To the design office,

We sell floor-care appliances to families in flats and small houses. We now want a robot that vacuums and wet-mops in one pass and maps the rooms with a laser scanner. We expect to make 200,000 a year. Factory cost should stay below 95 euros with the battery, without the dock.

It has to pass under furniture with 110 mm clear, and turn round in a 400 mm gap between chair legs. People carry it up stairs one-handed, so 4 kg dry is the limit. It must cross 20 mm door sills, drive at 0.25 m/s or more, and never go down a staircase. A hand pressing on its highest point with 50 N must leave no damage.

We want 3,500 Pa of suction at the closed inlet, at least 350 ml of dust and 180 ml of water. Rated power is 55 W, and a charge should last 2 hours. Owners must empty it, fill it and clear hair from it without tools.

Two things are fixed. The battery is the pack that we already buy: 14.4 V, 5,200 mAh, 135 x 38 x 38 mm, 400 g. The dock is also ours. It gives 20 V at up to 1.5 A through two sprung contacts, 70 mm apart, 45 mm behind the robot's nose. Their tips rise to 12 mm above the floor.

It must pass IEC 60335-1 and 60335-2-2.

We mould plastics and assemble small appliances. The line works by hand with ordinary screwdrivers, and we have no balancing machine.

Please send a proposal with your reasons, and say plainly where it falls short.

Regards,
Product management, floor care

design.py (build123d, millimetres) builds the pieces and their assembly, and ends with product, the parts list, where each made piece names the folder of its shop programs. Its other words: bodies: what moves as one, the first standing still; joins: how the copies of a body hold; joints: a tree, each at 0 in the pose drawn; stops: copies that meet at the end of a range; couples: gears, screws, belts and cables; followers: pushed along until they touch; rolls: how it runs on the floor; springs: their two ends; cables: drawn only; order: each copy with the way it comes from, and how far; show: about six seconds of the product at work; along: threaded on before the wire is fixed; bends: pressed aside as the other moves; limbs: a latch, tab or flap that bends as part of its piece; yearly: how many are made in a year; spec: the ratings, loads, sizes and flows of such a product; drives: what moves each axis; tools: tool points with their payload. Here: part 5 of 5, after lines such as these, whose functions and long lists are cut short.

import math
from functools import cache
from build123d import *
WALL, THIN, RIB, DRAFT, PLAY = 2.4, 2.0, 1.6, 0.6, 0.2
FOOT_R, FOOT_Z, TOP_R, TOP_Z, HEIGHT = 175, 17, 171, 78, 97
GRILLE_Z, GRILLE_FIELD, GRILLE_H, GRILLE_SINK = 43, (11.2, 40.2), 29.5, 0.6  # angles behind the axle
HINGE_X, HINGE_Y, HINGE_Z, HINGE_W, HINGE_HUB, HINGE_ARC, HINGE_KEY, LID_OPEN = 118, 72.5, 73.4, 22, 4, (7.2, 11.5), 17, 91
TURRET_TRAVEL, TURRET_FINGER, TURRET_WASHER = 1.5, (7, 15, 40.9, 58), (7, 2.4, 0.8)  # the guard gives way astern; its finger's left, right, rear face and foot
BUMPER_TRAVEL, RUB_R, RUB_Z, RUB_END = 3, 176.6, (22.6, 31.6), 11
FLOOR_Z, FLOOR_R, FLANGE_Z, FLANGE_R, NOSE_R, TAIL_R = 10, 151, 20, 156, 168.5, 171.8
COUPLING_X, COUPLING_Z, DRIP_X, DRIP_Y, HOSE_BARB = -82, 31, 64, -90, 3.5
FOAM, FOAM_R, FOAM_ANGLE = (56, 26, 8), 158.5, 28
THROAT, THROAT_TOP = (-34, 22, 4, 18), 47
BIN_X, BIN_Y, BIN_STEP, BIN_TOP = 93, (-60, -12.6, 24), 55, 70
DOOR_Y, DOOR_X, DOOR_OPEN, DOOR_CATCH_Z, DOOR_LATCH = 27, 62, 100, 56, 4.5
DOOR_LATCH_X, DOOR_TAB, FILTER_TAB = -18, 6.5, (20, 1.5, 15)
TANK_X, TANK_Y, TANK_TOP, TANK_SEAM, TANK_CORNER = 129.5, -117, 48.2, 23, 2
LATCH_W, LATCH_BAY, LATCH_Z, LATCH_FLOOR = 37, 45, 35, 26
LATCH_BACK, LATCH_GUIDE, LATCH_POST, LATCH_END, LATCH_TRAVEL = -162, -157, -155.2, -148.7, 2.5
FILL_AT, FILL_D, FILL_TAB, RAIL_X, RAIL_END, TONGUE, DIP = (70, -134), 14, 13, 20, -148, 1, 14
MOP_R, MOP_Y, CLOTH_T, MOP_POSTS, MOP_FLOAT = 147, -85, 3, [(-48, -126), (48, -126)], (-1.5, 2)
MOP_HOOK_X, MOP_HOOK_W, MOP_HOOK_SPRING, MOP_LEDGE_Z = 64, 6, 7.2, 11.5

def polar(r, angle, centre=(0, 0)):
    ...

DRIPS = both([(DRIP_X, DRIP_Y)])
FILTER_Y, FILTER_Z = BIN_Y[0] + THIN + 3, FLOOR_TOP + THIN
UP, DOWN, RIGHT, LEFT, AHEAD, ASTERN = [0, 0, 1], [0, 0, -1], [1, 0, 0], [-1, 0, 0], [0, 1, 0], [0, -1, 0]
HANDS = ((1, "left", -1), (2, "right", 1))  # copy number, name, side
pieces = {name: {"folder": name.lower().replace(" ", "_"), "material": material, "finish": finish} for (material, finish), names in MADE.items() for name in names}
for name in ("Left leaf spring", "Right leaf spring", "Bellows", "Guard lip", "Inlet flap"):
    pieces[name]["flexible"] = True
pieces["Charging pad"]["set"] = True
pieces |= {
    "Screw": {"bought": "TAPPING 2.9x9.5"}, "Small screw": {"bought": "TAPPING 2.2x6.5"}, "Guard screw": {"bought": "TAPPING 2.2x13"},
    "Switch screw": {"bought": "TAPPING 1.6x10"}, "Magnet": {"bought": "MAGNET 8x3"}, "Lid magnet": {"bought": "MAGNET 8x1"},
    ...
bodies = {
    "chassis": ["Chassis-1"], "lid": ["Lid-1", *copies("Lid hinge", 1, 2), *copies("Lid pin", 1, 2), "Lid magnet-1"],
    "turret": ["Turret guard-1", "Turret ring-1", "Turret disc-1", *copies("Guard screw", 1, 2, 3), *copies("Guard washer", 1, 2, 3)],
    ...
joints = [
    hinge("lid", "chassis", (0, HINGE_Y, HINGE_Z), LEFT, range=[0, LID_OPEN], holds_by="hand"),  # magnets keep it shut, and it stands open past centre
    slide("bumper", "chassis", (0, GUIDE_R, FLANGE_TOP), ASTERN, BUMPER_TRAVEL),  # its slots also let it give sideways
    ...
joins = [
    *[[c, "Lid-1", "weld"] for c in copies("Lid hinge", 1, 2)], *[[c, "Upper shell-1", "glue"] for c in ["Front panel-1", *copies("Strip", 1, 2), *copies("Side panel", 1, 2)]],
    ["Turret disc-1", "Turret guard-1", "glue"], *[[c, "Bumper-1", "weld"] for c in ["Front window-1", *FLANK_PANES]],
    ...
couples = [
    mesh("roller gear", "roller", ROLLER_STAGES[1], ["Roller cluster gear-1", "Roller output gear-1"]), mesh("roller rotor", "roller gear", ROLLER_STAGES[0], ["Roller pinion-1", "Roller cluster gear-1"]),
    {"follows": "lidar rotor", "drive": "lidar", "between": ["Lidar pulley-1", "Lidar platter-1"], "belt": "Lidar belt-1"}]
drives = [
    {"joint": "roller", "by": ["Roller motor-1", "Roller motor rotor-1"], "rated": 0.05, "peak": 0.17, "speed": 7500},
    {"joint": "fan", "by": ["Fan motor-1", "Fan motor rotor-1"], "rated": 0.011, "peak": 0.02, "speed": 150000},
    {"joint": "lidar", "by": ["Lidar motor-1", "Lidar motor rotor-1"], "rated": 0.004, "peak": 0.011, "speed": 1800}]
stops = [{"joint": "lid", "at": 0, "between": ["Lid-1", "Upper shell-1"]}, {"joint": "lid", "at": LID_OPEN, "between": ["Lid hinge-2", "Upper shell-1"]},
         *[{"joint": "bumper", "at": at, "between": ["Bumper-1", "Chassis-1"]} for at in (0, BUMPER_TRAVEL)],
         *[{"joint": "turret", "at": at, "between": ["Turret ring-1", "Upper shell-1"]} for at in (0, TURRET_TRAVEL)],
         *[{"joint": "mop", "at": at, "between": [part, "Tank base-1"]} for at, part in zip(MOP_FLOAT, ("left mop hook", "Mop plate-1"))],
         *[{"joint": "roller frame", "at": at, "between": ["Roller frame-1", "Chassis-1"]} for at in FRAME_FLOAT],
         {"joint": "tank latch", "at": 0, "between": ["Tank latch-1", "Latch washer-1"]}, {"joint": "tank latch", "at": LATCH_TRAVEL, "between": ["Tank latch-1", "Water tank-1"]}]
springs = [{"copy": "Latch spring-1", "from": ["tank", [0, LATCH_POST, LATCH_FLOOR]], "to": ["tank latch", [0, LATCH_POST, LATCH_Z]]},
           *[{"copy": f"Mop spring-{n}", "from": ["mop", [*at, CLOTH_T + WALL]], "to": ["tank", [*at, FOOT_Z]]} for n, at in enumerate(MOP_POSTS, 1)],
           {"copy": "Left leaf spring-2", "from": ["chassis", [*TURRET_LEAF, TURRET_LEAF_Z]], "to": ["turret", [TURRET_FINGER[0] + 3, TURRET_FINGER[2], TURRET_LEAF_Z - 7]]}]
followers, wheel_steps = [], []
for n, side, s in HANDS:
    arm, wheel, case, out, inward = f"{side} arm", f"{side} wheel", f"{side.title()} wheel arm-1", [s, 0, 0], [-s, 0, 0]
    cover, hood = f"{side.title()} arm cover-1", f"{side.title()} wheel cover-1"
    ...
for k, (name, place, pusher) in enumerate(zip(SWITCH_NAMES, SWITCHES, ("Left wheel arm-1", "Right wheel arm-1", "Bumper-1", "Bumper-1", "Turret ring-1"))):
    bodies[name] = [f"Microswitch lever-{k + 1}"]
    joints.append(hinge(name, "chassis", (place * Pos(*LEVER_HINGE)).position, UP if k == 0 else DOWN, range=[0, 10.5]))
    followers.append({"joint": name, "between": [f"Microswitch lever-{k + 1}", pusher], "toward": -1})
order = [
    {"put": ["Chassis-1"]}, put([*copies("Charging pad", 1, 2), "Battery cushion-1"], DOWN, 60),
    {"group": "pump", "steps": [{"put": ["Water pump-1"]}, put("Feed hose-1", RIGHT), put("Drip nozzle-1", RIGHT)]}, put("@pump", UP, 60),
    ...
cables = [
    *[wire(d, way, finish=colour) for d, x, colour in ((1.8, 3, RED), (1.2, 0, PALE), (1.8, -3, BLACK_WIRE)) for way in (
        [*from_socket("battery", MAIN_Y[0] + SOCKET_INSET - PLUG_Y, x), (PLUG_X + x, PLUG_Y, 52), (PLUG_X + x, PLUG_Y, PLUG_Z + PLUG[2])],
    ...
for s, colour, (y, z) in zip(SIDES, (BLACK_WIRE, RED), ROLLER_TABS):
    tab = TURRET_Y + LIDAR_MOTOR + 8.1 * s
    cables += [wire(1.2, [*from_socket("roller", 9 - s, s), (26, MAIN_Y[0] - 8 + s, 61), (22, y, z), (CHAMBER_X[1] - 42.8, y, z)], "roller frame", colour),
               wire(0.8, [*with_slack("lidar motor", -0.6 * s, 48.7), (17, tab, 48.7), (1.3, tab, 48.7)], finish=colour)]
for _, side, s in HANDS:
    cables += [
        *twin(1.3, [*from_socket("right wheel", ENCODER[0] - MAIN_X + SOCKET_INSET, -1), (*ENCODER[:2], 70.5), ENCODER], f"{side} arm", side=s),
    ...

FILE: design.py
product = {
    "name": "Lidar robot vacuum and mop", "yearly": 200000, "pieces": pieces, "bodies": bodies, "joins": joins, "joints": joints, "stops": stops, "couples": couples,
    "followers": followers, "springs": springs, "drives": drives, "cables": cables, "order": order,
    "limbs": [{"name": "door latch", "of": "Bin door-1", "box": [[DOOR_LATCH_X - 5.2, BIN_Y[0] - 3 - DOOR_TAB, DOOR_CATCH_Z - 3], [DOOR_LATCH_X + 5.2, BIN_Y[0], BIN_TOP - 0.1]],
               "at": [DOOR_LATCH_X, BIN_Y[0] - 1.85, BIN_TOP], "axis": LEFT, "range": [0, DOOR_LATCH]},
              *[{"name": f"{side} mop hook", "of": "Mop plate-1", "box": [[s * MOP_HOOK_X - 2, y - MOP_HOOK_W, CLOTH_T + WALL + 0.1], [s * MOP_HOOK_X + 2, y + MOP_HOOK_W, FOOT_Z]],
                 "at": [s * (MOP_HOOK_X + 0.6), y, CLOTH_T + WALL], "axis": [0, s, 0], "range": [0, MOP_HOOK_SPRING]} for (_, side, s), (_, y) in zip(HANDS, MOP_POSTS)]],
    "bends": [["Bellows-1", "Dust bin-1"], *[[f"Bristle tuft-{k + 1}", other] for k in range(6) for other in (f"Tyre-{k // 3 + 1}", "Roller guard-1")]],
    "rolls": {"along": AHEAD, "wheels": [["left wheel", "Tyre-1"], ["right wheel", "Tyre-2"], ["caster wheel", "Caster wheel-1"]]},
    "show": [{"move": {"roll": 300, "lidar": 1440, "left brush": 1080, "right brush": 1080, "roller": 2160, "fan": 3600}, "seconds": 3, "steady": True},
             {"move": {"bumper": BUMPER_TRAVEL, "turret": TURRET_TRAVEL}, "seconds": 0.3}, {"move": {"bumper": 0, "turret": 0}, "seconds": 0.3},
             {"move": {"lid": LID_OPEN}, "seconds": 1}, {"move": {"bin": 70}, "seconds": 0.8}, {"move": {"bin": 0}, "seconds": 0.6}, {"move": {"lid": 0}, "seconds": 0.8}],
    "tools": [{"on": "Dust bin-1", "at": [0, (BIN_Y[0] + BIN_Y[1]) / 2, FILTER_Z], "payload_kg": 0.2},
              {"on": "Water tank-1", "at": [0, LATCH_END + 8, LATCH_Z], "payload_kg": 0.21}],
    "spec": {"size": [350, 350, HEIGHT], "grams": 3400, "volts": 14.4, "watts": 55, "run_hours": 2,
             "flows": [{"of": "air", "in": [0, sum(THROAT[2:]) / 2, THROAT_TOP - 2], "out": [*polar(FOAM_R + 7, -FOAM_ANGLE), GRILLE_Z], "bore": 6},
                       *[{"of": "water", "in": [COUPLING_X, TANK_Y - DIP, FOOT_Z + 5], "out": [*at, FLOOR_Z + 1], "bore": 1.5} for at in DRIPS]]}}
